**Background**

We build complete farm drones for a large machinery manufacturer, which reopens the price every year. Its customers broadcast fertiliser and seed, and spray crops with the same aircraft. They need an agricultural drone with a granule hopper and spreader that changes over to spraying in the field.

**Goals**

- Carry 50 kg of granules with a bulk density of 0.85 kg/l or more.
- Discharge at least 1 kg/s, with an adjustable flow that can be shut off. The pilot must see the load that remains.
- Weigh no more than 52 kg ready to fly, with battery and an empty hopper.
- Provide 32 kW of rotor power.
- Land under control with a full load after any one drive motor fails.
- Let one person pack it for transport, and change between spreading and spraying, without tools.

**Constraints**

- Volume: 50,000 a year.
- Production cost: 5,000 US dollars without the battery, with a reduction expected each year.
- Size in flight: at most 3.1 m long and 3.4 m wide. Packed, it must stand on 1.3 x 1.2 m. Bags are lifted by hand, so the filling opening may be no higher than 0.95 m.
- Battery: the customers' existing pack of 52.22 V and 30 Ah, 102 x 260 x 298 mm without its handle and side ribs, and 12.1 kg. It is changed at every landing, by hand and from above.
- Spray kit: an existing tank with its own pumps and flow meter takes the hopper's place. It feeds two 12 mm hoses on the aircraft. The spray outlets stay aboard while spreading.
- Strength: the structure must carry twice the full take-off weight, in flight and on landing. A landing may begin on one side only.
- Environment: outdoor work in fertiliser dust and spray, with a daily wash by hose.

The designer's answer:

## What the load asks of the aircraft

**1. Design loads.** The brief allows 52 kg plus 50 kg, so 102 kg at take-off. Lift at four points is 102 x 9.81 / 4 = 250 N each in hover, and 500 N at twice the weight. A landing on one side puts 2 x 102 x 9.81 / 2 = 1,000 N on each of two feet.

**2. Eight rotors in four coaxial pairs.** Four single rotors would be lighter, but one failed motor leaves a corner without lift. Eight rotors of 1,375 mm side by side in a ring would need at least 4.7 m of width, and the limit is 3.4 m. Pairs keep the aircraft to about 2.8 x 3.1 m. The price is efficiency, because each lower rotor works in the wash of the upper one.

## Folding without a loose arm

**3. Frame.** Two extruded side beams and two die-cast end frames make a rectangle round the hopper. A laid-up carbon shell would save mass, but its hand work doesn't suit 50,000 a year at this price. The longest arm puts 500 N x 0.746 m = 373 N m on its corner. Beside the end frame only the beam's 5 x 70 mm outer web runs on, and the rotor stands 470 mm beyond it along the aircraft. The stress there is 500 N x 470 mm / (5 x 70² / 6) = 58 MPa.

**4. Arms.** They are carbon tubes, 49.9 mm outside and 46 mm inside. At the mouth of the rear root the stress is 500 N x 608 mm / 3,390 mm³ = 90 MPa. An aluminium tube of this size would weigh about 0.9 kg more over the four arms. The hinge axes lean 8 degrees aft, so the front arms fold low and the rear arms high, and they pass each other.

**5. Lock.** A plain locking pin needs play: 0.1 mm at 55 mm from the hinge becomes 1.4 mm at the rotors. I use a lever and turnbuckle that press the arm on its stop. Shut, the lever lies 3.3 degrees past dead centre, so load holds it shut. On the front arms thrust itself presses the arm on its stop. On the rear arms thrust gives 9.5 N m toward folding, and a stopped rotor leaves its partner's 19 N m unbalanced. Together that is 28.5 / 0.056 = 510 N in the turnbuckle. A second catch holds the lever, and a sensor reports the lock.

## Rotors with a spray hose through the middle

**6. Motors.** Direct-drive outrunners need no gearbox. 4 kW at 2,200 rpm is at most 17.4 N m, against a peak of 19 N m. Hover takes about 9 N m by my estimate, against 15 N m rated. The bell turns on two 6805 bearings round a fixed spindle. A turning shaft would chafe the hose. Through the 16 mm bore of the lower rear spindles pass the hose and lead of a spray lance, which hangs below in the rotor wash.

**7. Blades.** They fold on 14 mm sleeves. At 2,500 rpm a blade pulls 0.325 kg x 262² x 0.295 m = 6.6 kN, which is 21 MPa across the eye beside its hole. Carbon-filled nylon would allow thinner blades. I chose glass-filled nylon for the price, at about 5.2 kg for all sixteen; the weight check at the end overturns that choice. The 13 mm root would void in one shot, so each blade is moulded over a core.

**8. Controllers.** Two sit beside each tube, just inboard of the motors, in finned cases in the wash. In the frame they would send six heavy phase leads through each hinge. Here four supply leads pass.

**9. Supply.** Full power draws 32,000 / 0.9 / 52.22 = 681 A with 10% lost. The battery socket takes 350 A continuously and 750 A at peak. Copper bars feed the rear controllers, and a 35 mm² trunk through the left beam feeds the front ones.

## Fifty kilograms between the legs

**10. Hopper.** A hopper wholly above the frame would be hard to fill. This one hangs through the frame and widens above it, with its lid at 846 mm. Its heel runs under the battery. It rests on three load cells, which show the remaining load. Two rubber straps hold it down, from studs sunk in its sides to the landing hoops.

**11. Spreader.** Two ports above a 336 mm disc are opened by a toothed gate. Throwing 1.3 kg/s at 1,300 rpm takes 1.3 x 136 x 0.162² = 4.6 N m, and the motor gives 5.5 N m. The servo's 2 N m becomes 6 N m at the gate through 3:1 gears. A stirrer behind a 20:1 gearbox keeps the ports fed.

**12. Landing gear.** Two hoops of 28 x 2 mm aluminium tube are joined by crossbars. Taken as a free cantilever, a rear leg sees 1,000 N x 89 mm / 992 mm³ = 90 MPa at its socket.

**13. Spray change-over.** The hoses end in self-sealing couplings under the side beams. Three knobs release the spreader, and the two straps unhook by hand. The hopper then tips out past the middle beam with the battery removed.

## Making it

- **Die-cast A380:** end frames, forks, arm roots, levers, motor bases, bells, leg sockets and controller cases. They need draft and even walls; only seats and holes are machined.
- **Extruded 6063:** beams and motor mounts, with constant sections and ribs behind the tapped holes.
- **Injection-moulded:** blades, tee clamps, spreader and trays in glass-filled nylon; shells in ASA; gate and atomizer discs in acetal; arm clips in TPU.
- **Blow-moulded HDPE:** the hopper, parted on its plane of symmetry.
- **Other metal:** blade clamps are forged, spindles and blade sleeves turned, and hoops bent on one radius.
- **Bought:** motor sets, bearings, carbon tubes, battery socket, radars, cameras, electronic modules, load cells, hopper straps, valves and drives.

## Assembly and service

1. Screw the beams to the end frames, then add the forks and conduits.
2. Fit the hoops, crossbars and rear radar.
3. Fit the battery socket, the potted power boards and the modules.
4. Add the load cells, middle beam, battery guides and arm clips. Tip in the hopper and hook its two straps on the hoops.
5. Attach the spreader with its knobs.
6. Slide on the nose and tail shells, and pin their hatches.
7. Build each arm on the bench, from root to rotors. Pin it in its fork, fit the lever and set the turnbuckle.
8. Lower the battery between its guides until two sprung hooks catch.

The hatches swing down to reach the boards, and slack loops in the lamps' leads let the nose hatch open.

## Check against the brief

- **50 kg of granules:** the volume is met by estimate; flight with it, at 110 kg, is to be tested. The hopper holds about 66 l, and 59 l are needed. Seed lighter than 0.76 kg/l fills it before 50 kg.
- **1 kg/s:** to be tested; the estimate is 1.3 kg/s.
- **Shut-off and remaining load:** control of the flow is met: the servo sets the gate's opening, and turned 88 degrees the gate covers both 85-degree ports. The load cells weigh what remains; its display to the pilot is to be tested. Empty, the hopper and spreader press on the cells with only about 48 N, and would lift off when rough air drops the aircraft at more than 1 g. The two straps add 2 x 25 x 0.92 = 46 N, nearly as much again. A stiff strap would slacken as the filled hopper settles; these are stretched by 40 mm, so 2 mm of settling takes only 5% of their pull. The payload module must tare that pull out of the reading. The seating in rough air, when empty, and the shift in the reading as the hoops bend on the ground are to be tested.
- **52 kg ready to fly:** missed. The parts add up to about 59.7 kg, nearly 15% over. The thick glass-filled blades are one cause. 7.7 kg must come out: thinner carbon-filled blades first, then lighter castings and landing gear, at a higher price and with flutter and strength worked out again. All sixteen blades weigh only 5.2 kg, so whether this is enough is still to be worked out. The model that follows has none of these savings, and its release waits for them. Until mass comes out, a 102 kg take-off allows only about 42 kg of granules.
- **32 kW:** to be tested. With 10% lost, motors and controllers that draw 4 kW would leave only 8 x 4 x 0.9 = 28.8 kW at the rotors. Each is rated to draw 4.5 kW, which gives 8 x 4.5 x 0.9 = 32.4 kW. At 48 rpm per volt, 2,200 rpm takes 2,200 / 48 / 0.9 = 51 V, and there full power draws 32,000 / 0.9 / 51 = 697 A. A socket for 650 A would fall short; this one carries 750 A, but only briefly. Whether the customers' pack can give that current at 51 V, and whether the losses stay within 10%, is to be tested. At the nominal 52.22 V, pack and wiring may have only 1.2 V / 697 A = 1.7 milliohms; with more, the motors need a winding with more rpm per volt.
- **One motor failed:** to be tested. At 110 kg the remaining rotor of a pair needs about 3.6 of its 4 kW, which leaves little for control. The flight controller must refuse take-off above the weight at which that landing is proven. If that is less than a full load, the brief is missed until mass comes out or stronger motors go in; even at 102 kg the rotor needs 3.6 x (102 / 110)^1.5 = 3.2 kW.
- **Size in flight:** met, about 2.8 x 3.1 m within 3.1 x 3.4 m.
- **Packed size:** met, about 1.1 x 1.0 m on the 1.3 x 1.2 m allowed.
- **Filling height:** met, 846 mm over the lid against 950 mm.
- **No tools:** met for folding and for taking off the spreader and hopper. Fitting the spray tank, and whether one person manages all of this alone, are to be tested.
- **Battery and spray kit:** the battery goes in from above, between guides 261 mm apart for its 260 mm; the fit of its ribs and contacts is to be tested with the customers' pack. Its hooks don't hold it well enough yet: they open at 30 N above its weight, so a drop at 1 + 30 / (12.1 x 9.81) = 1.25 g would free it. A latch that only a hand can open must be added before release. Two couplings take the spray hoses; the fit of the tank and the supply to its pumps are to be tested.
- **Twice the take-off weight:** to be tested. The beam, tube and leg sections above see at most 90 MPa at 102 kg, and 97 MPa at 110 kg; the complete joints are not yet proven, and the strength of hinges, locks and leg sockets must be worked out before release. If the rear load cell takes half of the granules, twice that load is 50 kg. A 50 kg cell would have nothing left for the hopper's own weight, so this one is rated 100 kg, though it reads more coarsely.
- **Washing, dust and blade flutter:** to be tested.
- **Cost:** not costed; the 5,000 dollars and the yearly reduction have to be worked out from suppliers' prices. Castings used nearly as cast and extruded beams serve it; carbon-filled blades and lighter castings will add to it.
- **50,000 a year:** not shown. The processes are chosen for it, but cycle times and the number of moulds and dies are still to be planned.

design.py (build123d, millimetres) builds the pieces and their assembly, and ends with product, the parts list, where each made piece names the folder of its shop programs. Its other words: bodies: what moves as one, the first standing still; joins: how the copies of a body hold; joints: a tree, each at 0 in the pose drawn; flexible: thin and springy; stops: copies that meet at the end of a range; loops: pins that close a linkage; couples: gears, screws, belts and cables; cables: drawn only; order: each copy with the way it comes from, and how far; show: about six seconds of the product at work; limbs: a latch, tab or flap that bends as part of its piece; carries: the load of its use; yearly: how many are made in a year; spec: the ratings, loads, sizes and flows of such a product; drives: what moves each axis; tools: tool points with their payload; balances: it walks, flies, swims or balances. Part 1 of 5:

FILE: design.py
import math
from collections import namedtuple
from functools import cache

from build123d import *


# Coaxial eight-rotor farm drone with the granule spreader fitted. The nose points to -x.
# The two pumps and the flow meter are part of the spray tank, which the hopper replaces; the lances stay on the rear arms.

ADD, CUT, KEEP, ASIDE = Mode.ADD, Mode.SUBTRACT, Mode.INTERSECT, Mode.PRIVATE
BOTH = (-1, 1)
FRONT, REAR = LEFT, RIGHT = BOTH
UP, DOWN = (0, 0, 1), (0, 0, -1)


def sin(angle):
    return math.sin(math.radians(angle))


def cos(angle):
    return math.cos(math.radians(angle))


def tan(angle):
    return math.tan(math.radians(angle))


def polar(radius, angle):
    return radius * cos(angle), radius * sin(angle)


# A machined hole: its mouth, the way in, diameter and depth, the depth of its thread or whether it is reamed, and its lead-in chamfer.
Bore = namedtuple("Bore", "at along d depth thread reamed lead", defaults=(0, False, 0))
PITCH = {3: 0.5, 4: 0.7, 5: 0.8, 6: 1.0, 8: 1.25, 10: 1.5}
CLEAR = {3: 3.4, 4: 4.5, 5: 5.5, 6: 6.6}

# ---- Centre frame: u runs aft along the side beams, w stands square to them
FRAME_PITCH, FRAME_X, FRAME_Z = 10, -3, 554
FRAME = Pos(FRAME_X, 0, FRAME_Z) * Rot(0, -FRAME_PITCH, 0)
FRAME_HALF, FORK_U = 174.5, 284
BEAM_H, BEAM_W, BEAM_WALL, BEAM_RIB = 70, 28.5, 2, 5  # wall, and its thickness along the screw lines
BEAM_WEB, BEAM_RUN_OUT = 5, 6
BAY_HALF = FRAME_HALF - BEAM_W
END_FACE, END_WEB, END_BACK, END_DRAFT = 34, -2, -33, 1
END_HALF, END_PLATE, END_WALL, END_FLOOR = FRAME_HALF - BEAM_WEB, 7.5, 3.2, 6
END_RIBS, END_FLARE = (28, 84, 123), (100, 138)
BEAM_HALF, BEAM_BOX = FORK_U + END_FACE, FORK_U + END_BACK - BEAM_RUN_OUT
MIDDLE_U, MIDDLE_W, MIDDLE_H, MIDDLE_PORTS = 113, 22, 52, (23, -11)
TRUNK_Y, TRUNK_W, TRUNK_WAY = 153, 11, 15.5  # main leads inside the side beams, and holes that pass their lugs and plugs
CELL_U, CELL_Y, CELL_H, CELL_SCREWS, CELL_PLATE, CELL_SINK = -112, 158, 16, 21, (32, 14), 4  # load cells; the front ones key into the hopper
LONG_PLATE, LONG_PLATE_T = (130, 20), 5  # the rear cell's plate spreads half the load along the hopper's flat seat
MIDDLE_TOP = BEAM_H / 2 - CELL_SINK
BATTERY_X, BATTERY_Z, BATTERY = 189, 384, (102, 260, 298)
GUIDE_Z, GUIDE_H, GUIDE_W, GUIDE_SCREWS = 590, 76, 60, ((-18, -6), (18, 0))
LATCH_W, LATCH_T, LATCH_L, LATCH_HOOK, LATCH_OPEN = 30, 2.4, 40, 3, 5  # the battery's latches

# ---- Arm hinge: x along the open arm, y toward the side that it folds to, z along the pin
HINGE_LEAN, ARM_SWEEP, FOLD = 8, 35, {FRONT: 120, REAR: 122}
PIVOT_OUT, PIVOT_OFFSET, PIVOT_D, SHOULDER_L = 76, 14, 12, 80
FORK_BASE, FORK_GAP, FORK_HALF, FORK_W, FORK_DRAFT = 8, 34, 41, 32, 0.7
FORK_SCREWS = [(21 * a, 21.5 * b) for a in BOTH for b in BOTH]
CORNER_SCREWS = [(0, -14), (0, 14)]  # they hold the squared frame, and their heads locate the fork
HEEL, ROOT_L, SOCKET_FLOOR, KNUCKLE, ROOT_BOLT, ROOT_PAD = 16, 138, 58, 33.5, 128, 32
LOCK_Y, LINK_PIN, LEVER_PIN, LEVER_L = -54, 26, 90, 112
OFF_CENTRE, LOCK_GIVE = 1.5, 0.1  # the shut lever lies 3.3 degrees past dead centre, so the link's load holds it shut; passing there strains the arm against its stop
LEVER_IN, LEVER_OUT, LEVER_TIP, CATCH_OPEN = -7, 12, 14, 7.5
SENSOR_X, SENSOR_FACE, SENSOR_SIZE = 44, -49, (6.5, 16)  # the lock's sensor in the root, 1 mm from the turnbuckle
CONDUIT_X, CONDUIT_Y, CONDUIT_L = -26, -50, 68
HOLDER_AT, HOLDER_T, HOLDER_HALF, HOLDER_SCREW = 8, 2.8, 15, 9  # the conduit's holder
TUBE_D, TUBE_BORE, TUBE_PAST, LINER_BORE, PLUG_T, TUBE_SLOT = 49.9, 46, 34, 50, 3.5, (28, 20, 9)
LINER_PEG, PEG_D = -24, 6  # the liners' pegs enter holes in the tube and set the pod's cant
HOSE_WAY = 30  # the opening through which hose and lead turn down to a lance
ARM_L, ARM_RISE, CANT = {FRONT: 713, REAR: 746}, {FRONT: -4, REAR: 2}, {FRONT: 10, REAR: -1.5}
CLIP_AT, CLIP_W, CLIP_SCREWS = {FRONT: 153, REAR: 170}, 22, (14, -10)

# ---- Motor pod: x outward along the arm, z along the rotors, origin in the tube's axis
MOUNT_L, MOUNT_TOP, MOUNT_EAR, HEX_FLAT = 64, 58, 9, 28
CLAMP_SCREWS, BASE_SCREWS = (22, 44), [(17 * a, 21 * b) for a in BOTH for b in BOTH]
BASE_R, BASE_TOP, SEAT_D, SEAT_TOP, BOSS_TOP = 55, 62, 70, 94, 74
STATOR_D, STATOR_H, STATOR_Z = 100, 33, 68
BELL_D, RING_BORE, RING_Z, BELL_Z, FLANGE_TOP, FAN_D, FAN_TOP, FAN_SKIN, FAN_VANES = 112, 107, 66.5, 104, 106.5, 138, 115, 2, 24
BEARING_BORE, BEARING_D, BEARING_W, BEARING_Z = 25, 37, 7, (76, 108)  # 6805
BOND_GAP, BEARING_SEAT = 0.06, BEARING_D - 0.02  # play of stator and magnet ring for their adhesive, and an N7 seat
SPINDLE_FIT, SPINDLE_BORE, SPINDLE_TOP, CLIP_GROOVE = 28, 16, 119, (23.9, 1.3)  # DIN 471 groove
SPINDLE_FLANGE, MOUNT_WAY = 2.5, 31  # a ledge in the mount backs the spindle's flange, which a lower rotor's thrust pushes out of its base
JOURNAL, MOUNT_BORE, PILOT_PLAY = BEARING_BORE - 0.025, 34, 0.1  # an f6 seat, on which retaining compound holds the standing inner rings, and the bore that pilots the spindle's flange
STUB_THREAD, STUB_D, STUB_END, STUB_GROOVE = (136, 164), 21, 204, (184, 190, 19)  # M24 x 1.5
BLADE_PIVOT, POST_D, POST_TOP, WASHER_T, WAVE_GAP, CLAMP_T, CLAMP_RIDGE, BLADE_SWING = 40, 20, 118, 1, 0.9, 6, 2.5, 99.5
BLADE_ROOT_T, EYE_R, EYE_END = 13, 19, 30  # a blade pulls 6.6 kN at 2,500 rpm: 21 MPa across the solid eye
SLEEVE_D, SLEEVE_BORE, SLEEVE_SINK, SLEEVE_SPIGOT, SLEEVE_PLAY = 14, 8.2, 1.5, 11, 0.04  # the blade's pivot, piloted in post and clamp
BLADE_Z = POST_TOP + WASHER_T + BLADE_ROOT_T / 2
CLAMP_Z = POST_TOP + 2 * WASHER_T + BLADE_ROOT_T + WAVE_GAP
ROTOR_R = 687.5
# Blade stations: distance from the bolt, leading edge, trailing edge, thickness, pitch
# The thickness keeps flutter above 2,500 rpm in moist nylon and above 3,100 in dry, where full power is 2,200
BLADE = [(24, 17, -17, 12, 0), (60, 20, -25, 12, 4), (100, 27, -48, 9.4, 13), (145, 33, -68, 7.6, 17), (200, 34, -71, 7.2, 16), (270, 32, -65, 6.8, 13.5),
         (350, 29, -56, 6.4, 11.5), (430, 25, -47, 6, 10), (510, 20, -39, 5.4, 8.5), (580, 15, -33, 4, 7.5), (622, 9, -29, 3, 7), (ROTOR_R - BLADE_PIVOT - 0.5, -2, -26, 2.2, 7)]
CORE_SHARE, CORE_COVER, CORE_FRONT, CORE_BACK = 0.4, 3.5, 0.08, (0.86, 0.82, 0.75, 0.68, 0.65, 0.6, 0.55)  # the blade's core: its share of the thickness and, station by station, of the chord
CORE_PIPS, CORE_KEYS = ((1, 0.6), (3, 0.2), (3, 0.55), (5, 0.2), (5, 0.5)), (2, 4)  # by station and place on the chord
COVER_WALL, COVER_END, COVER_NECK, COVER_WAIST, COVER_OVAL, COVER_SHIFT = 1.8, 65, 58, 34, (84, 75), 7
COVER_COLLAR, COVER_SCREW = -81, (-55, 41)
ESC_X, ESC_Y, ESC_SIZE, ESC_WALL, ESC_EARS, ESC_EAR_H, ESC_FINS = -132, 29.5, (120, 54, 20), 2, (36, 32), 10.5, 14
ESC_BOARD, ESC_BOARD_Z, ESC_BOARD_SCREWS, PCB_T = (112, 46), 2, ((-51, -18.5), (1, 18.5), (48, -18.5)), 1.6

# ---- Spray lance, in the pod's x and z
COLLAR_Z, ATOMIZER_X, ATOMIZER_Z, ATOMIZER_D, DISC_Z, DISC_D = (-143, -168), -86, (-306, -370), 47, -386, 84
LANCE_HALF, LANCE_WALL, SLIT = 19, 2.4, 0.2
LANCE = [(23, -192, 6), (-23, -190, 8), (-101, -288, 14), (-104, -304, 4), (-62, -304, 3), (-56, -324, 5), (-24, -320, 8), (-14, -240, 4), (23, -234, 6)]
LANCE_SCREWS = [(14.4, -201), (-14.4, -201), (-62, -291), (-40, -310)]
VALVE_AT, VALVE_TOP, VALVE_D, NIPPLE_D, NIPPLE_L = (2, -272), -229, 24, 8.6, 9  # the nipples take hoses of 8 and 7 mm bore
CAN_SCREWS, CAN_SEAT, LANCE_BOSS = (-318, -354), 26.4, (-42, -266)

# ---- Landing gear: each hoop lies in a plane through the frame's underside, splayed outward
SKID_D, SKID_WALL, SKID_R, SKID_SPLAY, SKID_Y = 28, 2, 60, 9, 164
LEG_U, LEG_RAKE, LEG_L, LEG_START = {FRONT: -294, REAR: 268}, {FRONT: 20, REAR: 10}, {FRONT: 330, REAR: 462}, 16
SKID_CORNERS = [(-398, -472), (-186, -395), (118, -446), (273, -592)]
SOCKET_L, SOCKET_T, SOCKET_BOLT, SOCKET_FLAT, SOCKET_SCREWS = 78, 5, 64, 19.16, [(138, 25), (140, -22), (108, 14)]
SOCKET_BORE, SOCKET_TOE = SKID_D + 0.25, -62
BAR_D, BAR_WALL, BAR_AT, BAR_GAP, BAR_PEG, TEE_LEAN = 20, 1.5, {FRONT: 212, REAR: 336}, 20, 44, 8.65
TEE_SCREWS = [(29, 21), (23, -21)]
FOOT_DROP, FOOT_SCREWS = 23, [(0, 23), (0, -18.5)]
REAR_RADAR, REAR_RADAR_D, HANGER_H, HANGER_SCREWS = (392, 157), 110, 36, 22

# ---- Shells. A facet is a point, and the azimuth and elevation of its normal; each has its mirror image. x points away from the frame.
SHELL_WALL, SHELL_R, RIM_T = 2.4, 10, 2.6
STAYS, STAY_L = [(side * END_RIBS[2], w) for side in BOTH for w in (-18, 21)], {FRONT: 120, REAR: 65}  # standoffs between frame and shell
NOSE_Z, SEAM_U = 500, {end: end * (BEAM_HALF + STAY_L[end] + RIM_T) for end in BOTH}
NOSE_X = FRAME_X + (SEAM_U[FRONT] + (FRAME_Z - NOSE_Z) * sin(FRAME_PITCH)) / cos(FRAME_PITCH)
SHELL_AT = {FRONT: Pos(NOSE_X, 0, NOSE_Z) * Rot(0, 0, 180), REAR: FRAME * Pos(SEAM_U[REAR], 0, 0)}
SEAM = {FRONT: Plane((0, 0, 0), x_dir=(0, 1, 0), z_dir=(cos(FRAME_PITCH), 0, -sin(FRAME_PITCH))), REAR: Plane.YZ}
NOSE_TOP, NOSE_FLOOR, NOSE_CHEEK, NOSE_CHIN = ((-72, 0, 98), 0, 88.5), ((0, 0, -94), 0, -88), ((41, 108, 37), 35, 0), ((44, 0, -25), 0, -19)
TAIL_FLOOR, TAIL_BACK, TAIL_PAD = ((0, 0, -97), 0, -88), ((31, 0, -38), 0, -9), ((-78, 128, 78), 0, 80)
FACETS = {FRONT: (NOSE_TOP, NOSE_FLOOR, NOSE_CHEEK, NOSE_CHIN, ((-240, 148, 102), 84, 27), ((-240, 171, 0), 88.5, 0), ((-100, 167, 0), 78, 0),
                  ((0, 124, -92), 84, -17), ((8, 0, 94), 0, 58), ((62, 0, 45), 0, 4), ((41, 108, 10), 38, -20)),
          REAR: (((-120, 0, 80), 0, 84), TAIL_FLOOR, TAIL_BACK, ((27, 0, 60), 0, 14), ((-120, 171, 0), 88.5, 0), ((-60, 169, 0), 72, 0),
                 ((-120, 171, 52), 72, 62), ((0, 124, -97), 84, -20), ((18, 118, 0), 28, 0))}
COWL = (((-75, 192, 0), 89, 0), ((-48, 184, 0), 40, 0), ((-75, 0, 36), 0, 86), ((-75, 0, -12), 0, -86), ((-20, 0, 0), 0, 0))
RTK_PAD = (TAIL_PAD, ((-78, 159, 60), 86, 8), ((-42, 128, 60), 0, 30), ((-78, 0, 30), 0, -88))
CHIN_POD = (((34, 0, -84), 0, -4), ((34, 0, -72), 0, 62), ((34, 0, -92), 0, -88), ((34, 102, 0), 78, 0), ((34, 66, 0), -72, 0), ((-14, 0, 0), 180, 0))
# What is cut away behind each shell, seen from the side, and from above or at the leads' notch
SHELL_BACK = {FRONT: [(-105, -140), (-105, 36), (-240, 59), (-233, 140), (-400, 140), (-400, -140)], REAR: [(-56, -140), (-56, 36), (-120, 38), (-120, 140), (-400, 140), (-400, -140)]}
NOSE_PLAN = [(-148, -92), (-148, 92), (-275, 179), (-400, 179), (-400, -179), (-275, -179)]  # it leaves the hopper room to tip out
LEAD_NOTCH = {FRONT: [(-120, -13), (-78, -7), (-78, 31), (-120, 37)], REAR: [(-70, -42), (-9, -40), (-9, -2), (-70, 0)]}
OPENING = {FRONT: [(-104, -78, 12), (104, -78, 12), (114, 0, 30), (112, 78, 14), (-112, 78, 14), (-114, 0, 30)], REAR: [(-104, -82, 12), (104, -82, 12), (114, -20, 30), (108, 42, 14), (-108, 42, 14), (-114, -20, 30)]}
HATCH_SCREW, HATCH_SEAT, HATCH_HINGE_Y, HATCH_HINGE = {FRONT: (131, -17), REAR: (131, 4)}, 4, 84, {FRONT: (6, 0, -101), REAR: (0, 0, -103)}
HATCH_OPEN = {FRONT: 168, REAR: 186}
RADAR_D, RADAR_H, RADAR_BAND, RADAR_SCREWS = 106, 145, 22, [polar(36, a) for a in (0, 120, 240)]
STEREO_X, STEREO_Y, STEREO_TILT, BEZEL_D, LAMP_PITCH = 60, 64, 38, 27, 26
LOW_STEREO_X, GIMBAL_X, ANTENNA_AT, CAMERA_AT = -34, -76, (-82, HATCH_HINGE_Y), (48, 0, -39)
TRAY_Z, TRAY_WALL, TRAY_EAR, TRAY_SCREWS = 35, 1.5, 3, [(END_RIBS[1] * a, 22 * b) for a in BOTH for b in BOTH]  # the tray in which each power board is potted
BOARD, BOARD_AT, BOARD_Z = (152, 100), (0, -7), 38.5
BOARD_PEGS = [(71.5 * a, BOARD_AT[1] + 45.5 * b) for a in BOTH for b in BOTH]
BUS, BUS_ENDS, BUS_W, PLUG_X, PLUG_H, PLUG_PINS = (16, 4), (-72, 54), (12, -12), (-43, -22, 22, 43), 20, (-4, 0, 4)  # bus bars, plus and minus, and the arms' plugs on them
BOARD_TOP = BOARD_Z + PCB_T
BOARD_PEG_D = 2.7  # its play in the board takes up the scatter of the tray's shrinkage
PLUG_Z = BOARD_TOP + BUS[1]
POTTING_TOP = PLUG_Z + 1.5
TERMINATOR_AT, PARTS_H = (58, 0), 3.3
PART_ROOMS = [(148, 29, (0, -37.5)), (148, 7, (0, 24)), (4, 3, TERMINATOR_AT)]  # the room that the board's parts take in the potting
POLE_D, POLE_SHROUD = 12, 16  # the battery socket's copper posts, which the bars are bolted to
CAP_BORE = 9  # rubber caps stretch over the live M6 heads
TERMINAL_X, TERMINAL_D, TERMINAL_SHANK, TERMINAL_H, LUG_T, LUG_L, LUG_SPLAY = -64, 14, 9, 4, 3, 37, 6  # the trunk's terminals
SIGNAL_X = {"lock 1": -60, "payload": -40, "switched": -20, "link": 0, "radar": 20, "flight": 40, "lock 2": 60}  # sealed sockets
SIGNAL_W, SIGNAL_D, SIGNAL_H = 35, 14, 26
PLUG_SCREWS = 38
COUPLING_U = 150  # the parked hose couplings
MODULE_X, MODULE_SCREWS, MODULE_Z, MODULE_SIZE, MODULE_PLUG = 56, 37, 18, (64, 34, 20), 12

# ---- Hopper and spreader, in the aircraft's own coordinates
HOPPER_WALL, HOPPER_R, HOPPER_BLEND = 3, 14, 3
HOPPER_CHEEK, HOPPER_FLANK, HOPPER_SIDE = ((-262, 95, 700), 129, 0), ((-82, 240, 700), 81, 0), ((0, 142, 400), 90, 0)
HOPPER_SEAT = (tuple((FRAME * Pos(0, 0, MIDDLE_TOP + CELL_H)).position), 0, FRAME_PITCH - 90)
HOPPER_TOP = (HOPPER_CHEEK, HOPPER_SEAT, ((0, 0, 806), 90, 88.5), ((-263, 0, 700), 178, 0), HOPPER_FLANK, ((72, 216, 700), 42, 0), ((130, 0, 700), 2, 0),
              ((-262, 0, 764), 178, 45), ((129, 0, 772), 2, 35), ((-171, 168, 772), 129, 45), ((0, 227, 778), 81, 45),
              ((-185, 171, 569), 78, -50), ((-84, 240, 692), 70, -22), ((72, 216, 684), 50, -40))
HOPPER_BODY = (HOPPER_SIDE, ((0, 0, 640), 90, 88), ((-258, 0, 500), 178, 0), ((86, 0, 500), 2, 0), ((-254, 84, 500), 129, 0), ((44, 142, 500), 42, 0),
               ((-237, 0, 336), 177, -49), ((-258, 0, 385), 177, -23), ((0, 142, 232), 90, -55), ((0, 0, 184), 90, -88), ((-150, 142, 320), 135, -40))
HOPPER_RAMP = (((0, 96, 0), 90, 0), ((86, 0, 512), 2, 16), ((0, 0, 300), 178, 0), ((0, 0, 560), 90, 88), ((0, 0, 300), 90, -88))
HOPPER_HEEL = (((80, 122, 0), 84, 0), ((126, 0, 381), 3, 65), ((226, 0, 330), 2, -3), ((222, 0, 250), 3, -58), ((20, 0, 0), 178, 0), ((80, 122, 232), 84, -50), ((0, 0, 188), 90, -88))
CHEEK_DENT = [(-212, 745), (-120, 748), (-124, 678), (-180, 628), (-213, 626)]
SIDE_DENTS = [[(-146, 398), (-18, 388), (-16, 272), (-70, 272), (-148, 346)], [(-146, 500), (-18, 514), (-17, 426), (-146, 426)]]
GRIP_DENT, DENT = [(-62, 752), (52, 752), (52, 712), (-62, 712)], 6
MOUTH_X, MOUTH, MOUTH_R, MOUTH_TOP, LID_Z, LID_H, LID_WALL, LID_CATCH_Z = -52, (318, 236), 72, 838, 812, 34, 2.4, 824
OUTLET_X, OUTLET_D, FLOOR_Z, FLOOR_T = 30, 128, 138, 3
KNOB_Z, KNOB_ANGLES, KNOB_R = 171, (30, 150, 270), 70.5
SKIRT = [(68, 166), (101, 98), (150, 88)]
PORT_R, PORT_ANGLE, GATE_T, GEAR_MODULE, GATE_TEETH, PINION_TEETH = (30, 62), 85, 4.4, 1.5, 96, 32
PINION_Y = GEAR_MODULE * (GATE_TEETH + PINION_TEETH) / 2
DRIVE_Z, DRIVE_SCREWS, SERVO_Z, SERVO_SCREWS = 130, [polar(18.5, 45 + 90 * k) for k in range(4)], 120, 32
DRIVE_SIZE, GEARBOX_SIZE, STIRRER_RATIO, GATE_PIVOT = (56, 62), (45, 25), 20, 52  # the disc's motor under the floor, and the stirrer's gearbox on top
DISC_HEX, STIRRER_HEX, PINION_HEX, HUB_H = 14, 10, 14, 10  # hexagons that drive the nylon hubs
SPREADER_PLUG, HUB_WASHER, LEAD_CLIPS = polar(93, -65), (6.4, 18, 1.6), ((90, 360), (76, 254))
SPREAD_D, SPREAD_Z, SPREAD_VANES, STIRRER_Z, STIRRER_R = 336, 52, 6, 164, 48
SENSOR_AT = ((-237 + 118, 0, 336 - 118 * tan(41)), 180, -49)
SENSOR_FLAT = 1.5
STRAP_W, STRAP_T, STRAP_PEG, STRAP_Z, STRAP_SHARE = 16, 4, 8, 330, 0.2  # the hopper's straps: their studs stay within the side dents' depth and 2 more, so that they pass the side beams


# ======== Features

def box(w, h, r=0, at=(0, 0)):
    """The corners of a rectangle."""
    return [(at[0] + a * w / 2, at[1] + b * h / 2, r) for a, b in ((-1, -1), (1, -1), (1, 1), (-1, 1))]


def hexagon(flats):
    return [polar(flats / 2 / cos(30), 60 * k) for k in range(6)]


def outline(corners, inset=0):
    """A sketch through corners (x, y) or (x, y, radius), drawn in by inset."""
    spots = [Vector(*c[:2]) for c in corners]
    hand = math.copysign(1, sum(a.cross(b).Z for a, b in zip(spots, spots[1:] + spots[:1])))
    runs = []
    for k, corner in enumerate(corners):
        come, go = (spots[k] - spots[k - 1]).normalized(), (spots[(k + 1) % len(spots)] - spots[k]).normalized()
        spot = spots[k] + Vector(0, 0, hand).cross(come + go) * (inset / (1 + come.dot(go)))
        if len(corner) > 2 and corner[2]:
            radius = max(corner[2] - inset * math.copysign(1, hand * come.cross(go).Z), 0.3)
            half = come.get_angle(go) / 2
            runs.append([spot - come * radius * tan(half), spot + (go - come).normalized() * radius * (1 / cos(half) - 1), spot + go * radius * tan(half)])
        else:
            runs.append([spot])
    edges = []
    for run, following in zip(runs, runs[1:] + runs[:1]):
        edges += [Edge.make_three_point_arc(*run)] if len(run) > 1 else []
        edges.append(Edge.make_line(run[-1], following[0]))
    return Face(Wire(edges))


def pad(corners, start, end, draft=0, on=Plane.XY, mode=ADD, inset=0):
    """Extrudes a sketch between two heights over a plane; draft narrows it toward the end."""
    foot = on.offset(start) * outline(corners, inset)
    if not draft:
        return extrude(foot, end - start, dir=on.z_dir, mode=mode)
    return loft([foot, on.offset(end) * outline(corners, inset + abs(end - start) * tan(draft))], ruled=True, mode=mode)


def spin(profile, at=(0, 0), on=Plane.XY, mode=ADD):
    """Revolves a profile of (radius, height) about the plane's normal through a point."""
    origin = on.from_local_coords(at[:2])
    return revolve(Plane(origin, x_dir=on.x_dir, z_dir=-on.y_dir) * outline(profile), Axis(origin, on.z_dir), mode=mode)


def post(d, start, end, at=(0, 0), draft=0, on=Plane.XY, mode=ADD):
    """A round boss or hole; draft narrows it toward the end."""
    return spin([(0, start), (d / 2, start), (d / 2 - abs(end - start) * tan(draft), end), (0, end)], at, on, mode)


def drill(bores):
    """Drilled, reamed and tapped holes."""
    for bore in bores:
        core = (bore.d - PITCH[bore.d] if bore.thread else bore.d) / 2
        wall = [(bore.d / 2, bore.thread), (core, bore.thread), (core, bore.depth)] if 0 < bore.thread < bore.depth else [(bore.d / 2, bore.depth)]
        mouth = [(bore.d / 2 + bore.lead + 1, -1), (bore.d / 2, bore.lead)] if bore.lead else [(bore.d / 2, -1)]
        spin([(0, -1), *mouth, *wall, (0, bore.depth + 0.6 * core)], on=Plane(bore.at, z_dir=bore.along), mode=CUT)


def facet_plane(facet, side=1):
    """The plane of a facet or of its mirror image, with x running level along it."""
    (x, y, z), azimuth, elevation = facet
    azimuth *= side
    return Plane((x, side * y, z), x_dir=(-sin(azimuth), cos(azimuth), 0), z_dir=(*polar(cos(elevation), azimuth), sin(elevation)))


@cache
def faceted(facets, radius, wall=0, sides=BOTH):
    """The body within the facets and their mirror images, with all edges rounded; with wall, the room inside it."""
    body = Solid.make_box(700, 700, 1200, Plane((-350, -350, -200)))
    for facet in facets:
        for side in sides if facet[1] % 180 else (1,):
            body = body.split(facet_plane(facet, side).offset(-radius), keep=Keep.BOTTOM)
    return body.offset_3d([], radius - wall, kind=Kind.ARC)


def valleys(part):
    """The edges in which two faces form an inside corner."""
    sides = {}
    for face in part.faces():
        for edge in face.edges():
            sides.setdefault(edge, []).append(face.normal_at(edge @ 0.5))
    return [edge for edge, normals in sides.items() if len(normals) == 2 and normals[0].cross(normals[1]).dot(edge % 0.5) < -0.05]


def dent(corners, on, depth, wall=0, slope=40, mode=CUT):
    """A sunk panel with sloping sides; with wall, its back inside the shell."""
    return pad(corners, 1, -depth - wall, slope, on, mode, inset=-wall / cos(slope) - tan(slope))


def sector(inner, outer, start, end):
    """The sketch of a part of a ring."""
    middle = (start + end) / 2
    return Face(Wire([Edge.make_three_point_arc(polar(inner, start), polar(inner, middle), polar(inner, end)), Edge.make_line(polar(inner, end), polar(outer, end)),
                      Edge.make_three_point_arc(polar(outer, end), polar(outer, middle), polar(outer, start)), Edge.make_line(polar(outer, start), polar(inner, start))]))


def mirrored(part, about=Plane.XZ):
    with BuildPart() as other:
        mirror(part, about)
    return other.part


def facing(origin, z, x=None):
    return Plane(origin, x_dir=x, z_dir=z).location


def spot(place, *xyz):
    return (place * Pos(*(xyz or (0, 0, 0)))).position


def way(place, *xyz):
    return spot(place, *(xyz or UP)) - place.position


SIDE_VIEW = Plane.XZ
ALONG_Y = Plane((0, 0, 0), x_dir=(1, 0, 0), z_dir=(0, 1, 0))
FLIP = Rot(180, 0, 0)


# ======== Skeleton

def end_at(end):
    """An end frame: x across, y up, z away from the bay."""
    return FRAME * facing((end * FORK_U, 0, 0), (end, 0, 0), (0, end, 0))


def fork_at(end, side):
    """A hinge fork: z outward, x toward its lock."""
    return facing(spot(FRAME, end * FORK_U, side * FRAME_HALF, 0), (0, side, 0), (end * cos(HINGE_LEAN), 0, -end * sin(HINGE_LEAN)))


HINGE = facing((0, 0, PIVOT_OUT), (0, -1, 0), (sin(ARM_SWEEP), 0, cos(ARM_SWEEP)))
CONDUIT = HINGE * Pos(CONDUIT_X, CONDUIT_Y, 0) * Rot(90, 0, 0)


def root_at(end, side):
    return fork_at(end, side) * HINGE * Pos(0, -PIVOT_OFFSET, 0) * Rot(0, -ARM_RISE[end] * end * side, 0)


def arm_at(end, side):
    return root_at(end, side) * Rot(0 if end == side else 180, 0, 0)


def pod_at(end, side):
    return arm_at(end, side) * Pos(ARM_L[end], 0, 0) * Rot(CANT[end] * end * side, 0, 0)


def clip_at(end, side):
    """An arm clip on the side beam, level with the folded tube: x outward, y up; and how far out that tube lies."""
    hinge = fork_at(end, side) * HINGE
    folded = hinge * Rot(0, 0, FOLD[end]) * hinge.inverse() * arm_at(end, side)
    centre, along = spot(folded, CLIP_AT[end], 0, 0), way(folded, -end * side, 0, 0)
    return facing((centre.X, side * FRAME_HALF, centre.Z), (along.X, 0, along.Z), (0, side, 0)), abs(centre.Y) - FRAME_HALF


def clip_screws(end):
    """Heights of a clip's screws over the folded tube."""
    clip = FRAME.inverse() * clip_at(end, RIGHT)[0]
    return [(w - clip.position.Z) / way(clip, 0, 1, 0).Z for w in CLIP_SCREWS]


def guide_at(side):
    return facing((BATTERY_X, side * BAY_HALF, GUIDE_Z), (0, -side, 0), (side, 0, 0))


def skid_at(side):
    """A hoop's plane: x aft, y up."""
    return FRAME * Pos(0, side * SKID_Y, -BEAM_H / 2) * Rot(90 + side * SKID_SPLAY, 0, 0)


def leg_point(end, down):
    return LEG_U[end] + end * down * sin(LEG_RAKE[end]), -down * cos(LEG_RAKE[end])


SKID_PATH = [leg_point(FRONT, LEG_START), leg_point(FRONT, LEG_L[FRONT]), *SKID_CORNERS, leg_point(REAR, LEG_L[REAR]), leg_point(REAR, LEG_START)]


def leg_at(end, side):
    """The top of a leg: z down the tube, x square to the hoop."""
    return skid_at(side) * facing(leg_point(end, 0), (end * sin(LEG_RAKE[end]), -cos(LEG_RAKE[end]), 0), (0, 0, -side))


def foot_at(end, side):
    """The lowest point of a hoop's bend."""
    before, corner, after = (Vector(*p) for p in (SKID_PATH[1:4] if end == FRONT else SKID_PATH[4:7]))
    come, go = (corner - before).normalized(), (after - corner).normalized()
    centre = corner + (go - come).normalized() * SKID_R / cos(come.get_angle(go) / 2)
    return skid_at(side) * Pos(centre) * Rot(0, 0, -FRAME_PITCH) * Pos(0, -SKID_R, 0)


def end_skin(up):
    """The drafted top (1) or underside (-1) of an end frame: z off the face, x across, origin abreast the forks."""
    return facing((0, up * (BEAM_H / 2 - END_FACE * tan(END_DRAFT)), 0), (0, up * cos(END_DRAFT), -sin(END_DRAFT)), (-up, 0, 0))


def level(facet, side=1):
    """A place on a top or bottom facet: x points away from the frame."""
    plane = facet_plane(facet, side)
    return plane.location * Rot(0, 0, -90 if plane.z_dir.Z > 0 else 90)


def stay_ends(end):
    """Where the standoffs meet the shell's seam plane."""
    place = (SHELL_AT[end] * SEAM[end].location).inverse() * end_at(end)
    return [tuple(spot(place, x, w, END_FACE))[:2] for x, w in STAYS]


# ======== Hopper

@cache
def hopper_form(wall=0):
    """The blown shape with both necks untrimmed; with wall, the room inside it."""
    with BuildPart() as form:
        for facets in (HOPPER_TOP, HOPPER_BODY, HOPPER_RAMP, HOPPER_HEEL):
            add(faceted(facets, HOPPER_R, wall))
        pad(box(*MOUTH, MOUTH_R, (MOUTH_X, 0)), 770, MOUTH_TOP + 60 + wall, inset=wall)
        fillet(valleys(form.part), HOPPER_BLEND + wall)
        neck, flare = OUTLET_D / 2 - wall, wall * tan(22.5)
        spin([(0, FLOOR_Z - 60 - wall), (neck, FLOOR_Z - 60 - wall), (neck, 179 + flare), (neck + 22, 201 + flare), (neck + 22, 230), (0, 230)], (OUTLET_X, 0))
        for side in BOTH:
            for facet, corners in [(HOPPER_CHEEK, CHEEK_DENT), (HOPPER_FLANK, GRIP_DENT), *((HOPPER_SIDE, d) for d in SIDE_DENTS)]:
                plane = facet_plane(facet, side)
                spots = [plane.to_local_coords(plane.intersect(Axis((x, 0, z), (0, 1, 0)))) for x, z in corners]
                dent([(p.X, p.Y, 14) for p in spots], plane, DENT, wall, 58)
            corners = box(100, CELL_PLATE[0] + 5.6, 5, (side * (CELL_Y - CELL_PLATE[1] / 2 - 2.8 + 50), CELL_U))
            groove = dent(corners, facet_plane(HOPPER_SEAT), CELL_SINK, wall, 30, ASIDE)  # locates the hopper on a load cell
            add(groove.fillet(0.8 + wall, groove.faces().sort_by(Axis((0, 0, 0), way(FRAME)))[-1].edges()), mode=CUT)
        dent(box(300, 54), facet_plane(SENSOR_AT), SENSOR_FLAT, wall, 45)
    return form.part


KNOB_HOLES = [Bore((OUTLET_X + OUTLET_D / 2 * cos(a), OUTLET_D / 2 * sin(a), KNOB_Z), (*polar(-1, a), 0), 5.5, 6) for a in KNOB_ANGLES]
SENSOR_SEAT = facet_plane(SENSOR_AT).offset(-SENSOR_FLAT).location
HOPPER_HOLES = KNOB_HOLES + [Bore(SENSOR_SEAT.position, -way(SENSOR_SEAT), 12.5, 6)]


def lid_catches(wall=0):
    """Two low cones on the hopper's mouth, over which the lid snaps."""
    return [Solid.make_cone(7.5 - wall / 3, 3.5 - wall / 3, 2.6, Plane((MOUTH_X, side * (MOUTH[1] / 2 - 1 - wall), LID_CATCH_Z), z_dir=(0, side, 0))) for side in BOTH]


def make_hopper():
    outside, inside = hopper_form(), hopper_form(HOPPER_WALL)
    with BuildPart() as hopper:
        add(outside)
        add(lid_catches())
        add([inside, *lid_catches(HOPPER_WALL)], mode=CUT)
        pad(box(700, 700), FLOOR_Z + 0.3, MOUTH_TOP, mode=KEEP)
        drill(HOPPER_HOLES)
    return hopper.part


@cache
def lid_form(wall=0):
    shoulder = MOUTH_TOP - LID_Z + (LID_WALL - wall) * tan(25)
    inset = wall - LID_WALL - 0.7
    with BuildPart() as form:
        pad(box(*MOUTH, MOUTH_R), 0, shoulder, 1, inset=inset)
        pad(box(*MOUTH, MOUTH_R), shoulder, LID_H - wall, 50, inset=inset + shoulder * tan(1))
        dent(box(230, 150, 40), Plane.XY.offset(LID_H), 4, wall)
    return form.part


LID_HOLES = [Bore((0, side * (MOUTH[1] / 2 + 3), LID_CATCH_Z - LID_Z), (0, -side, 0), 11, 5) for side in BOTH]


def make_hopper_lid(drilled=True):
    outside, inside = lid_form(), lid_form(LID_WALL)
    with BuildPart() as lid:
        add(outside)
        add(inside, mode=CUT)
        if drilled:
            drill(LID_HOLES)
    return lid.part


# ======== Nose and tail

@cache
def shell_form(end, wall=0):
    """Shell and hatch as one body; with wall, the room inside."""
    with BuildPart() as form:
        add(faceted(FACETS[end], SHELL_R, wall))
        add(faceted(COWL if end == FRONT else RTK_PAD, 6, wall))
        if end == FRONT:
            dent([(-38, -95, 8), (38, -95, 8), (60, 44, 8), (-60, 44, 8)], facet_plane(NOSE_CHIN), 5, wall)
            add([faceted(CHIN_POD, 5, wall, (side,)) for side in BOTH])
        else:
            dent([(-56, -40, 8), (56, -40, 8), (66, 38, 8), (-66, 38, 8)], facet_plane(TAIL_BACK), 3, wall)
    return form.part


@cache
def shell_room(end):
    """All that the core takes out of a shell: its inside behind the rim, and the cuts round frame, hopper and leads."""
    inside = shell_form(end, SHELL_WALL)
    with BuildPart() as room:
        add(inside)
        split(bisect_by=SEAM[end].offset(-RIM_T), keep=Keep.BOTTOM)
        pad(SHELL_BACK[end], -260, 260, on=SIDE_VIEW)
        pad(LEAD_NOTCH[end], -260, 260, on=SIDE_VIEW)
        if end == FRONT:
            pad(NOSE_PLAN, 0, 139)
    return room.part


def hatch_axis(end):
    return Plane(HATCH_HINGE[end], x_dir=(1, 0, 0), z_dir=(0, 1, 0))


def through(place, x, y, d):
    """A hole through a shell's wall."""
    return Bore(spot(place, x, y, 0), -way(place), d, SHELL_WALL + 1)


def shell_holes(end):
    seam = SEAM[end].location
    holes = [Bore(spot(seam, x, y, 0), -way(seam), CLEAR[5], 4) for x, y in stay_ends(end)]
    holes += [Bore(spot(seam, s * HATCH_SCREW[end][0], HATCH_SCREW[end][1], 0), -way(seam), 5, 8) for s in BOTH]
    holes += [Bore(hatch_axis(end).from_local_coords((0, 0, s * (HATCH_HINGE_Y + 15))), (0, -s, 0), 3, 30) for s in BOTH]
    if end == REAR:
        return holes + [through(level(TAIL_PAD, s), 0, 0, 12.5) for s in BOTH]
    top, floor = level(NOSE_TOP), level(NOSE_FLOOR)
    holes += [through(top, 0, 0, 16), *(through(top, x, y, CLEAR[4]) for x, y in RADAR_SCREWS), through(floor, GIMBAL_X, 0, 8), through(floor, LOW_STEREO_X, 0, 8)]
    for s in BOTH:
        holes += [through(top, STEREO_X, s * STEREO_Y, 20), through(top, STEREO_X, s * (STEREO_Y + 26), CLEAR[3]), through(floor, GIMBAL_X, s * 14, CLEAR[3]),
                  through(floor, LOW_STEREO_X, s * 30, CLEAR[3]), through(floor, ANTENNA_AT[0], s * ANTENNA_AT[1], 12.5)]
    return holes


def shell_opening(end):
    """The hatch opening in the rim, drawn along x."""
    corners = [(*tuple(SEAM[end].from_local_coords((y, w)))[1:], r) for y, w, r in OPENING[end]]
    return pad(corners, 20, -20, 1, Plane.YZ, ASIDE)


def make_shell(end, drilled=True):
    outside, room, axis = shell_form(end), shell_room(end), hatch_axis(end)
    floor = facet_plane(NOSE_FLOOR if end == FRONT else TAIL_FLOOR).origin.Z
    rim = SEAM[end].intersect(Axis((0, 0, floor), (1, 0, 0))).X - 1
    with BuildPart() as shell:
        add(outside)
        split(bisect_by=SEAM[end], keep=Keep.BOTTOM)
        for y in (s * HATCH_HINGE_Y + k * 12.5 for s in BOTH for k in BOTH):  # hinge keels
            x, z, back = axis.origin.X, axis.origin.Z, SHELL_BACK[end][0][0] - 1
            keel = pad([(back, z - 6), (x + 4.5, z - 4.5, 4), (x + 4.5, z + 4.5, 3), (rim, z + 5), (rim, floor + 1), (back, floor + 1)], -y - 4, -y + 4, on=SIDE_VIEW, mode=ASIDE)
            add(keel & pad(box(3, 60, at=(y, z)), x + 5, back, -0.5, Plane.YZ, ASIDE))
        add(room, mode=CUT)
        add(shell_opening(end), mode=CUT)
        for side in BOTH:  # insert bosses
            post(11, -RIM_T + 0.5, -6.5, (side * HATCH_SCREW[end][0], HATCH_SCREW[end][1]), 12, SEAM[end])
        if drilled:
            drill(shell_holes(end))
    return shell.part


def hatch_holes(end):
    seam = SEAM[end].location
    holes = [Bore(spot(seam, s * HATCH_SCREW[end][0], HATCH_SCREW[end][1], HATCH_SEAT), -way(seam), CLEAR[4], 5) for s in BOTH]
    holes += [Bore(hatch_axis(end).from_local_coords((0, 0, s * (HATCH_HINGE_Y + 11))), (0, -s, 0), 3.2, 22) for s in BOTH]
    if end == FRONT:
        holes += [through(facet_plane(NOSE_CHEEK, s).location, x, 0, d) for s in BOTH for x, d in ((-LAMP_PITCH / 2, 18), (0, CLEAR[3]), (LAMP_PITCH / 2, 18))]
    return holes


def screw_pocket(end, side, wall=0):
    """The notch in a hatch's corner in which its screw sits."""
    y, w = HATCH_SCREW[end]
    pad(box(40, 12, 5, (side * (y + 14), w)), HATCH_SEAT - (HATCH_SEAT + 1) * bool(wall), 60, -11.5, SEAM[end], CUT, inset=-0.6 * wall)


@cache
def hatch_room(end):
    inside = shell_form(end, SHELL_WALL)
    with BuildPart() as room:
        add(inside)
        for side in BOTH:
            screw_pocket(end, side, SHELL_WALL)
    return room.part


def make_hatch(end, drilled=True):
    outside, room, axis = shell_form(end), hatch_room(end), hatch_axis(end)
    x, z = axis.origin.X, axis.origin.Z
    with BuildPart() as hatch:
        add(outside)
        split(bisect_by=SEAM[end], keep=Keep.TOP)
        for side in BOTH:
            screw_pocket(end, side)
        for y in (side * HATCH_HINGE_Y + k * 9.2 for side in BOTH for k in (-1, 0, 1)):  # hinge lugs
            neck = [(x - 4.5, z + 28)] if end == FRONT else [(x, z + 28), (x, z + 4), (x - 4, z + 3.9, 3.6)]
            lug = pad([(x - 4, z - 4, 3.8), (x + 4, z - 4, 3.8), (x + 4.5, z + 28), *neck], -y - 4, -y + 4, on=SIDE_VIEW, mode=ASIDE)
            plan = [(x - 5, y - 1.4), (x, y - 1.5), (x + 5, y - 1.4), (x + 5, y + 1.4), (x, y + 1.5), (x - 5, y + 1.4)]
            add(lug & pad(plan, z - 5, z + 29, -0.6, mode=ASIDE))
        add(room, mode=CUT)
        if drilled:
            drill(hatch_holes(end))
    return hatch.part


def make_nose_shell():
    return make_shell(FRONT)


def make_nose_hatch():
    return make_hatch(FRONT)


def make_tail_shell():
    return make_shell(REAR)


def make_tail_hatch():
    return make_hatch(REAR)


def make_radar_plinth():
    with BuildPart() as plinth:
        r = RADAR_D / 2
        spin([(8, RADAR_BAND), (r + 0.5, RADAR_BAND), (r + 2, 0), (r - 0.4, 0), (r - 1.8, RADAR_BAND - 2.4, 1), (8, RADAR_BAND - 2.4)])
        for at in RADAR_SCREWS:
            post(9.5, RADAR_BAND - 1, 0, at, 1)
            post(CLEAR[4] + 0.5, 0, RADAR_BAND, at, 0.6, mode=CUT)
    return plinth.part


LENS_FACE = Plane((0, 0, 8), x_dir=(0, 1, 0), z_dir=(sin(STEREO_TILT), 0, cos(STEREO_TILT)))


def make_lens_bezel():
    """Blends a stereo lens into the nose's top."""
    with BuildPart() as bezel:
        spin([(9.8, 0), (BEZEL_D / 2, 0), (11.4, 20), (10.1, 20)])
        split(bisect_by=LENS_FACE.offset(3), keep=Keep.BOTTOM)
    return bezel.part


# ======== Pod cover, blades and lance

@cache
def cover_form(wall=0):
    """Both halves of a pod cover as one body; with wall, the room inside, open at the motors and toward the controllers."""
    long, wide = COVER_OVAL
    rows = [(COVER_END, 0, COVER_NECK + 0.1, COVER_NECK, 1.3), (COVER_WAIST + 4, COVER_SHIFT - 0.5, long - 2.5, wide - 2, 1.2), (COVER_WAIST - 4, COVER_SHIFT, long, wide, 1)]
    rows = [(-z, *rest) for z, *rest in rows] + rows[::-1]
    ovals = [Face(Wire([Edge.make_ellipse(a - wall * steep, b - wall * steep, Plane((x, 0, z)))])) for z, x, a, b, steep in rows]
    with BuildPart() as form:
        loft(ovals, ruled=True)
        pad([(-10, -34), (57, -32, 8), (57, 32, 8), (-10, 34)], COVER_COLLAR - 10, -20, on=Plane.YZ, inset=wall)
        pad(box(300, 2 * (COVER_END - wall), at=(150 + COVER_COLLAR - 3 * wall, 0)), 0, 90, 0.7, ALONG_Y, KEEP)
        if wall:
            post(2 * BASE_R, -COVER_END - 9, COVER_END + 9)
            rib = pad(box(1.6, 56, at=(TUBE_PAST + 1.6, 0)), -1, 80, -0.6, ALONG_Y, ASIDE)  # saddles the tube's plug
            add(rib - post(TUBE_D + 0.3, 0, 60, on=Plane.YZ, mode=ASIDE), mode=CUT)
        for z in BOTH:  # wells for a screw's head or a captive nut
            well = [(COVER_SCREW[0] + x, z * COVER_SCREW[1] + y, 0.5) for x, y in hexagon(7.2)]
            pad(well, 3 - 4 * bool(wall), 70, -1, ALONG_Y, CUT, inset=-wall)
    return form.part


def make_pod_cover():
    outside, inside = cover_form(), cover_form(COVER_WALL)
    with BuildPart() as cover:
        add(outside)
        add(inside, mode=CUT)
        split(bisect_by=ALONG_Y.offset(0.1), keep=Keep.TOP)
        for z in BOTH:
            post(CLEAR[4], -1, 4, (COVER_SCREW[0], z * COVER_SCREW[1]), on=ALONG_Y, mode=CUT)
    return cover.part


def blade_point(station, chordwise, face):
    """A point of a blade section, from the leading (0) to the trailing edge (1), on the back (1), camber line (0) or face (-1)."""
    x, lead, trail, thick, pitch = station
    s, edge = chordwise, max(0.45, 3 - x / 36)  # the trailing edge fills out toward the root, where the pull is greatest
    half = 5 * (0.2969 * math.sqrt(s) - 0.126 * s - 0.3516 * s ** 2 + 0.2843 * s ** 3 - 0.1036 * s ** 4) * (thick - 0.75 * edge) + edge * s  # NACA four-digit section
    y = lead + (trail - lead) * s
    return Vector(x, y, y * tan(pitch) + (lead - trail) * s * (1 - s) * pitch / 120 + face * half)


def blade_section(station, front=0, back=1, share=1):
    """An aerofoil, or a share of its thickness between two places on its chord."""
    steps = [front + (back - front) * s for s in (1, 0.8, 0.6, 0.4, 0.22, 0.1, 0.025)]
    points = [*(blade_point(station, s, share) for s in steps), blade_point(station, front, 0), *(blade_point(station, s, -share) for s in steps[::-1])]
    return Face(Wire([Edge.make_spline(points, parameters=list(range(len(points)))), Edge.make_line(points[-1], points[0])]))


EYE = [(-EYE_R, -EYE_R, EYE_R - 0.5), (EYE_END, -EYE_R, 3), (EYE_END, EYE_R, 3), (-EYE_R, EYE_R, EYE_R - 0.5)]


@cache
def blade_form():
    """The outside of a blade for a rotor that turns anticlockwise seen from above."""
    with BuildPart() as blade:
        loft([blade_section(station) for station in BLADE])
        for up in BOTH:
            pad(EYE, 0, up * BLADE_ROOT_T / 2, 1)
        post(SLEEVE_D + 0.2, -BLADE_ROOT_T, BLADE_ROOT_T, mode=CUT)
    return blade.part


@cache
def core_form():
    """The middle layer of the blade's thick half. Its pips centre it in the mould, and the second shot keys through its holes."""
    r = EYE_R - CORE_COVER
    with BuildPart() as core:
        loft([blade_section(station, CORE_FRONT, back, CORE_SHARE) for station, back in zip(BLADE, CORE_BACK)])
        for up in BOTH:
            pad([(-r, -r, r - 0.5), (EYE_END - CORE_COVER, -r, 1), (EYE_END - CORE_COVER, r, 1), (-r, r, r - 0.5)], 0, up * CORE_SHARE * BLADE_ROOT_T / 2, 1)
            for k, s in CORE_PIPS:
                x, y, z = blade_point(BLADE[k], s, 0)
                post(3, z, z + up * BLADE_ROOT_T, (x, y))
        for k in CORE_KEYS:
            x, y, z = blade_point(BLADE[k], 0.4, 0)
            post(4, z - BLADE_ROOT_T, z + BLADE_ROOT_T, (x, y), mode=CUT)
    return core.part


def make_blade_core():
    """A solid blade 13 thick would void in one shot, so its core is moulded first"""
    with BuildPart() as core:
        add(core_form())
        add(blade_form(), mode=KEEP)
    return core.part


def make_blade():
    with BuildPart() as blade:
        add(blade_form())
        add(core_form(), mode=CUT)
    return blade.part


def make_counter_core():
    return mirrored(make_blade_core())


def make_counter_blade():
    return mirrored(make_blade())


UPRIGHT = Plane((0, 0, 0), x_dir=(1, 0, 0), z_dir=(0, 1, 0))

@cache
def lance_room():
    """The inside of a lance shell: x outward, y up, z across."""
    top, bottom = ATOMIZER_Z
    stub, can, (near, far, groove) = STUB_D / 2, ATOMIZER_D / 2, STUB_GROOVE
    with BuildPart() as room:
        pad(LANCE, 0, LANCE_HALF - LANCE_WALL, 6, inset=LANCE_WALL)
        pad(box(90, 2.4, at=(0, LANCE_SCREWS[0][1])), 0, LANCE_HALF, -1, mode=CUT)
        for at in LANCE_SCREWS:
            post(6, 0, LANCE_HALF, at, -0.7, mode=CUT)
        spin([(0, COLLAR_Z[1] + 5), (stub, COLLAR_Z[1] + 5), (stub, -near - 0.1), (groove / 2 + 0.1, -near - 0.2), (groove / 2 + 0.1, 0.2 - far), (stub, 0.1 - far), (stub, -STUB_END - 2), (0, -STUB_END - 3)], on=UPRIGHT)
        spin([(0, top + 10), (8, top + 9), (8, top + 0.3), (can, top), (can, bottom), (can - 2, bottom), (can - 2, bottom - 9), (0, bottom - 9)], (ATOMIZER_X, 0), UPRIGHT)
        post(VALVE_D, -30, -8, (VALVE_AT[1], 0), on=Plane.YZ)
        post(14, -228, -244, (VALVE_AT[0], 0), on=UPRIGHT)
        post(10, ATOMIZER_X, ATOMIZER_X + 34, (bottom + 10, 0), on=Plane.YZ)
    return room.part


def lance_shell(hole):
    room = lance_room()
    top, bottom = ATOMIZER_Z
    can = ATOMIZER_D / 2 + 2.5
    with BuildPart() as shell:
        pad(LANCE, 0, LANCE_HALF, 6)
        fillet(shell.edges().group_by(Axis.Z)[-1], 1.8)
        spin([(0, COLLAR_Z[1]), (11, COLLAR_Z[1]), (14.5, COLLAR_Z[1] - 0.1), (14.5, -182), (15.5, -184), (15.5, -STUB_END), (0, -STUB_END)], on=UPRIGHT)
        spin([(0, top + 3.2), (can, top + 2.4, 2), (can, bottom - 2.2), (0, bottom - 2.5)], (ATOMIZER_X, 0), UPRIGHT)
        spin([(5, LANCE_HALF), (8, LANCE_HALF), (7.4, LANCE_HALF + 1.5), (5.6, LANCE_HALF + 1.5)], LANCE_BOSS)
        for y in CAN_SCREWS:
            post(7, CAN_SEAT, can - 2, (ATOMIZER_X, y), -5)
            post(CLEAR[3], can - 4, CAN_SEAT, (ATOMIZER_X, y), -1, mode=CUT)
        split(bisect_by=Plane.XY.offset(SLIT), keep=Keep.TOP)
        add(room, mode=CUT)
        for at in LANCE_SCREWS:
            post(hole, 0, LANCE_HALF, at, -0.6, mode=CUT)
    return shell.part


def make_lance_shell():
    return lance_shell(3.1)


def make_lance_back():
    return mirrored(lance_shell(2.25), Plane.XY)


def make_skid():
    with BuildPart() as skid:
        with BuildLine() as path:
            FilletPolyline(*SKID_PATH, radius=SKID_R)
        with BuildSketch(Plane(SKID_PATH[0], x_dir=UP, z_dir=Vector(*SKID_PATH[1]) - Vector(*SKID_PATH[0]))):
            Circle(SKID_D / 2)
            Circle(SKID_D / 2 - SKID_WALL, mode=CUT)
        sweep(path=path.wire())
        drill(skid_holes())
    return skid.part


# ======== Centre frame

def fork_holes(end, side, place):
    """The screws of a frame corner: their size, and where they meet the side beam's outer face, in another piece's coordinates."""
    return [(d, spot(place.inverse() * fork_at(end, side), x, y, 0)) for d, screws in ((6, FORK_SCREWS), (5, CORNER_SCREWS)) for x, y in screws]


def end_web(x):
    """How far the bay side of an end frame stands back at x."""
    near, far = END_FLARE
    return END_WEB + (END_BACK - END_WEB) * min(max((abs(x) - near) / (far - near), 0), 1)


def end_plan(inset=0):
    return pad([(-200, 60), *((x, end_web(x)) for x in (-200, -END_FLARE[1], -END_FLARE[0], *END_FLARE, 200)), (200, 60)], -50, 50, on=SIDE_VIEW, mode=KEEP, inset=inset)


@cache
def end_pockets():
    inner, outer = END_RIBS[:2]
    edges = [-END_HALF + END_PLATE - 1, -outer, -inner, inner, outer, END_HALF - END_PLATE + 1]
    with BuildPart() as pockets:
        for a, b in zip(edges, edges[1:]):
            floor = END_FLOOR if abs(a + b) > 2 * outer else END_WALL
            pad(box(b - a - 2, BEAM_H - END_WALL - floor, 3, ((a + b) / 2, (floor - END_WALL) / 2)), END_FACE, END_BACK, END_DRAFT)
        end_plan(END_WALL + 0.4)
        for side in BOTH:
            post(8, END_WEB + 8, END_WEB, (side * PLUG_SCREWS, 0), -2, mode=CUT)
            pad(box(2, BEAM_H + 4, at=(side * END_RIBS[2], 0)), END_FACE, END_BACK, -1, mode=CUT)
        for at in STAYS:
            post(9.2, END_FACE, END_BACK, at, -0.6, mode=CUT)
    return pockets.part


def end_holes(end):
    top, under = end_skin(1), end_skin(-1)
    holes = [Bore((x, y, TRAY_Z), DOWN, 4, 12, 9) for x, y in TRAY_SCREWS] + [Bore((x, w, END_FACE), DOWN, 5, 14, 10) for x, w in STAYS]
    for side in BOTH:
        inward = Vector(-end * side, 0, 0)
        holes += [Bore(p + inward * BEAM_WEB, inward, d, 12, 12) for d, p in fork_holes(end, side, end_at(end))]
        holes += [Bore(spot(under, side * x, z, 0), -way(under), 5, 9, 9) for x, z in SOCKET_SCREWS]
        holes += [Bore((side * TRUNK_Y, up * TRUNK_W, END_BACK), UP, TRUNK_WAY, 5) for up in BOTH]
    for x in (-MODULE_X, MODULE_X) if end == FRONT else (0,):
        holes += [Bore(spot(top, x + k * MODULE_SCREWS, MODULE_Z, 0), -way(top), 3, 5, 5) for k in BOTH]
    if end == REAR:
        holes += [*(Bore((0, w, END_WEB), UP, POLE_SHROUD + 0.5, 4) for w in BUS_W), *(Bore((k * PLUG_SCREWS, 0, END_WEB), UP, 4, 10, 10) for k in BOTH)]
    return holes


def make_end_frame(end, machined=True):
    pockets = end_pockets()
    with BuildPart() as frame:
        pad(box(2 * END_HALF + 10, BEAM_H), END_FACE, END_BACK, END_DRAFT)
        pad(box(2 * END_HALF, 2 * BEAM_H), END_FACE, END_BACK, mode=KEEP)
        end_plan()
        add(pockets, mode=CUT)
        for at in TRAY_SCREWS:
            post(8, TRAY_Z, END_WEB + 1, at, -0.6)
        for side in BOTH:  # they back the tray behind its signal sockets
            post(4.5, TRAY_Z, END_WEB + 1, (side * END_RIBS[0], 26), -0.6)
        if machined:
            drill(end_holes(end))
    return frame.part


def make_front_frame():
    return make_end_frame(FRONT)


def make_rear_frame():
    return make_end_frame(REAR)


def beam_at(side):
    return FRAME * Pos(0, side * (FRAME_HALF - BEAM_W / 2), 0)


def beam_holes(side):
    own, inward = beam_at(side).inverse(), (0, -side, 0)
    holes = [Bore(p, inward, CLEAR[d], BEAM_WEB + 1) for end in BOTH for d, p in fork_holes(end, side, beam_at(side))]
    holes += [Bore(spot(own * clip_at(end, side)[0], 0, y, 0), inward, 4, 7, 7) for end in BOTH for y in clip_screws(end)]
    holes += [Bore((MIDDLE_U, side * BEAM_W / 2, w), inward, d, depth) for w in MIDDLE_PORTS for d, depth in ((10, 7), (CLEAR[5], BEAM_W + 0.5))]
    holes += [Bore(spot(own * guide_at(side), side * x, y, 0), (0, side, 0), 4, 7, 7) for x, y in GUIDE_SCREWS]
    holes += [Bore((CELL_U + k * CELL_SCREWS, side * (CELL_Y - FRAME_HALF + BEAM_W / 2), BEAM_H / 2), DOWN, 4, 7, 7) for k in BOTH]
    holes.append(Bore(spot(own * coupling_at(side), 12, 0, 24), UP, 4, 7, 7))
    return holes


def beam_section(side):
    """A side beam's outline and its hollow, with a rib behind each line of tapped holes."""
    y, z, high = BEAM_W / 2 - BEAM_WALL, BEAM_H / 2 - BEAM_WALL, BEAM_RIB - BEAM_WALL
    rib = lambda at: [(at - 5.5, 0), (at - 3.5, high), (at + 3.5, high), (at + 5.5, 0)]
    cell, guide = CELL_Y - FRAME_HALF + BEAM_W / 2, round(spot(FRAME.inverse() * guide_at(RIGHT), *GUIDE_SCREWS[0], 0).Z)
    web = BEAM_W / 2 - BEAM_WEB
    hollow = [(-y, -z), *((a, h - z) for a, h in rib(cell)), (web, -z), (web, z), *((a, z - h) for a, h in rib(cell)[::-1]), (-y, z), *((h - y, a) for a, h in rib(guide)[::-1])]
    return outline(box(BEAM_W, BEAM_H, 1)), [outline([(side * a, b) for a, b in hollow])]


def make_side_beam(side):
    outer, hollows = beam_section(side)
    with BuildPart() as beam:
        extrude(Plane.YZ * outer.cut(*hollows), BEAM_HALF, both=True)
        for end in BOTH:  # only the outer web runs on, between fork and end frame
            pad(box(200, 2 * BEAM_W, BEAM_RUN_OUT, (end * (BEAM_BOX + 100), -side * (BEAM_WEB + BEAM_W / 2))), -BEAM_H, BEAM_H, mode=CUT)
        drill(beam_holes(side))
    return beam.part


def make_left_beam():
    return make_side_beam(LEFT)


def make_right_beam():
    return make_side_beam(RIGHT)
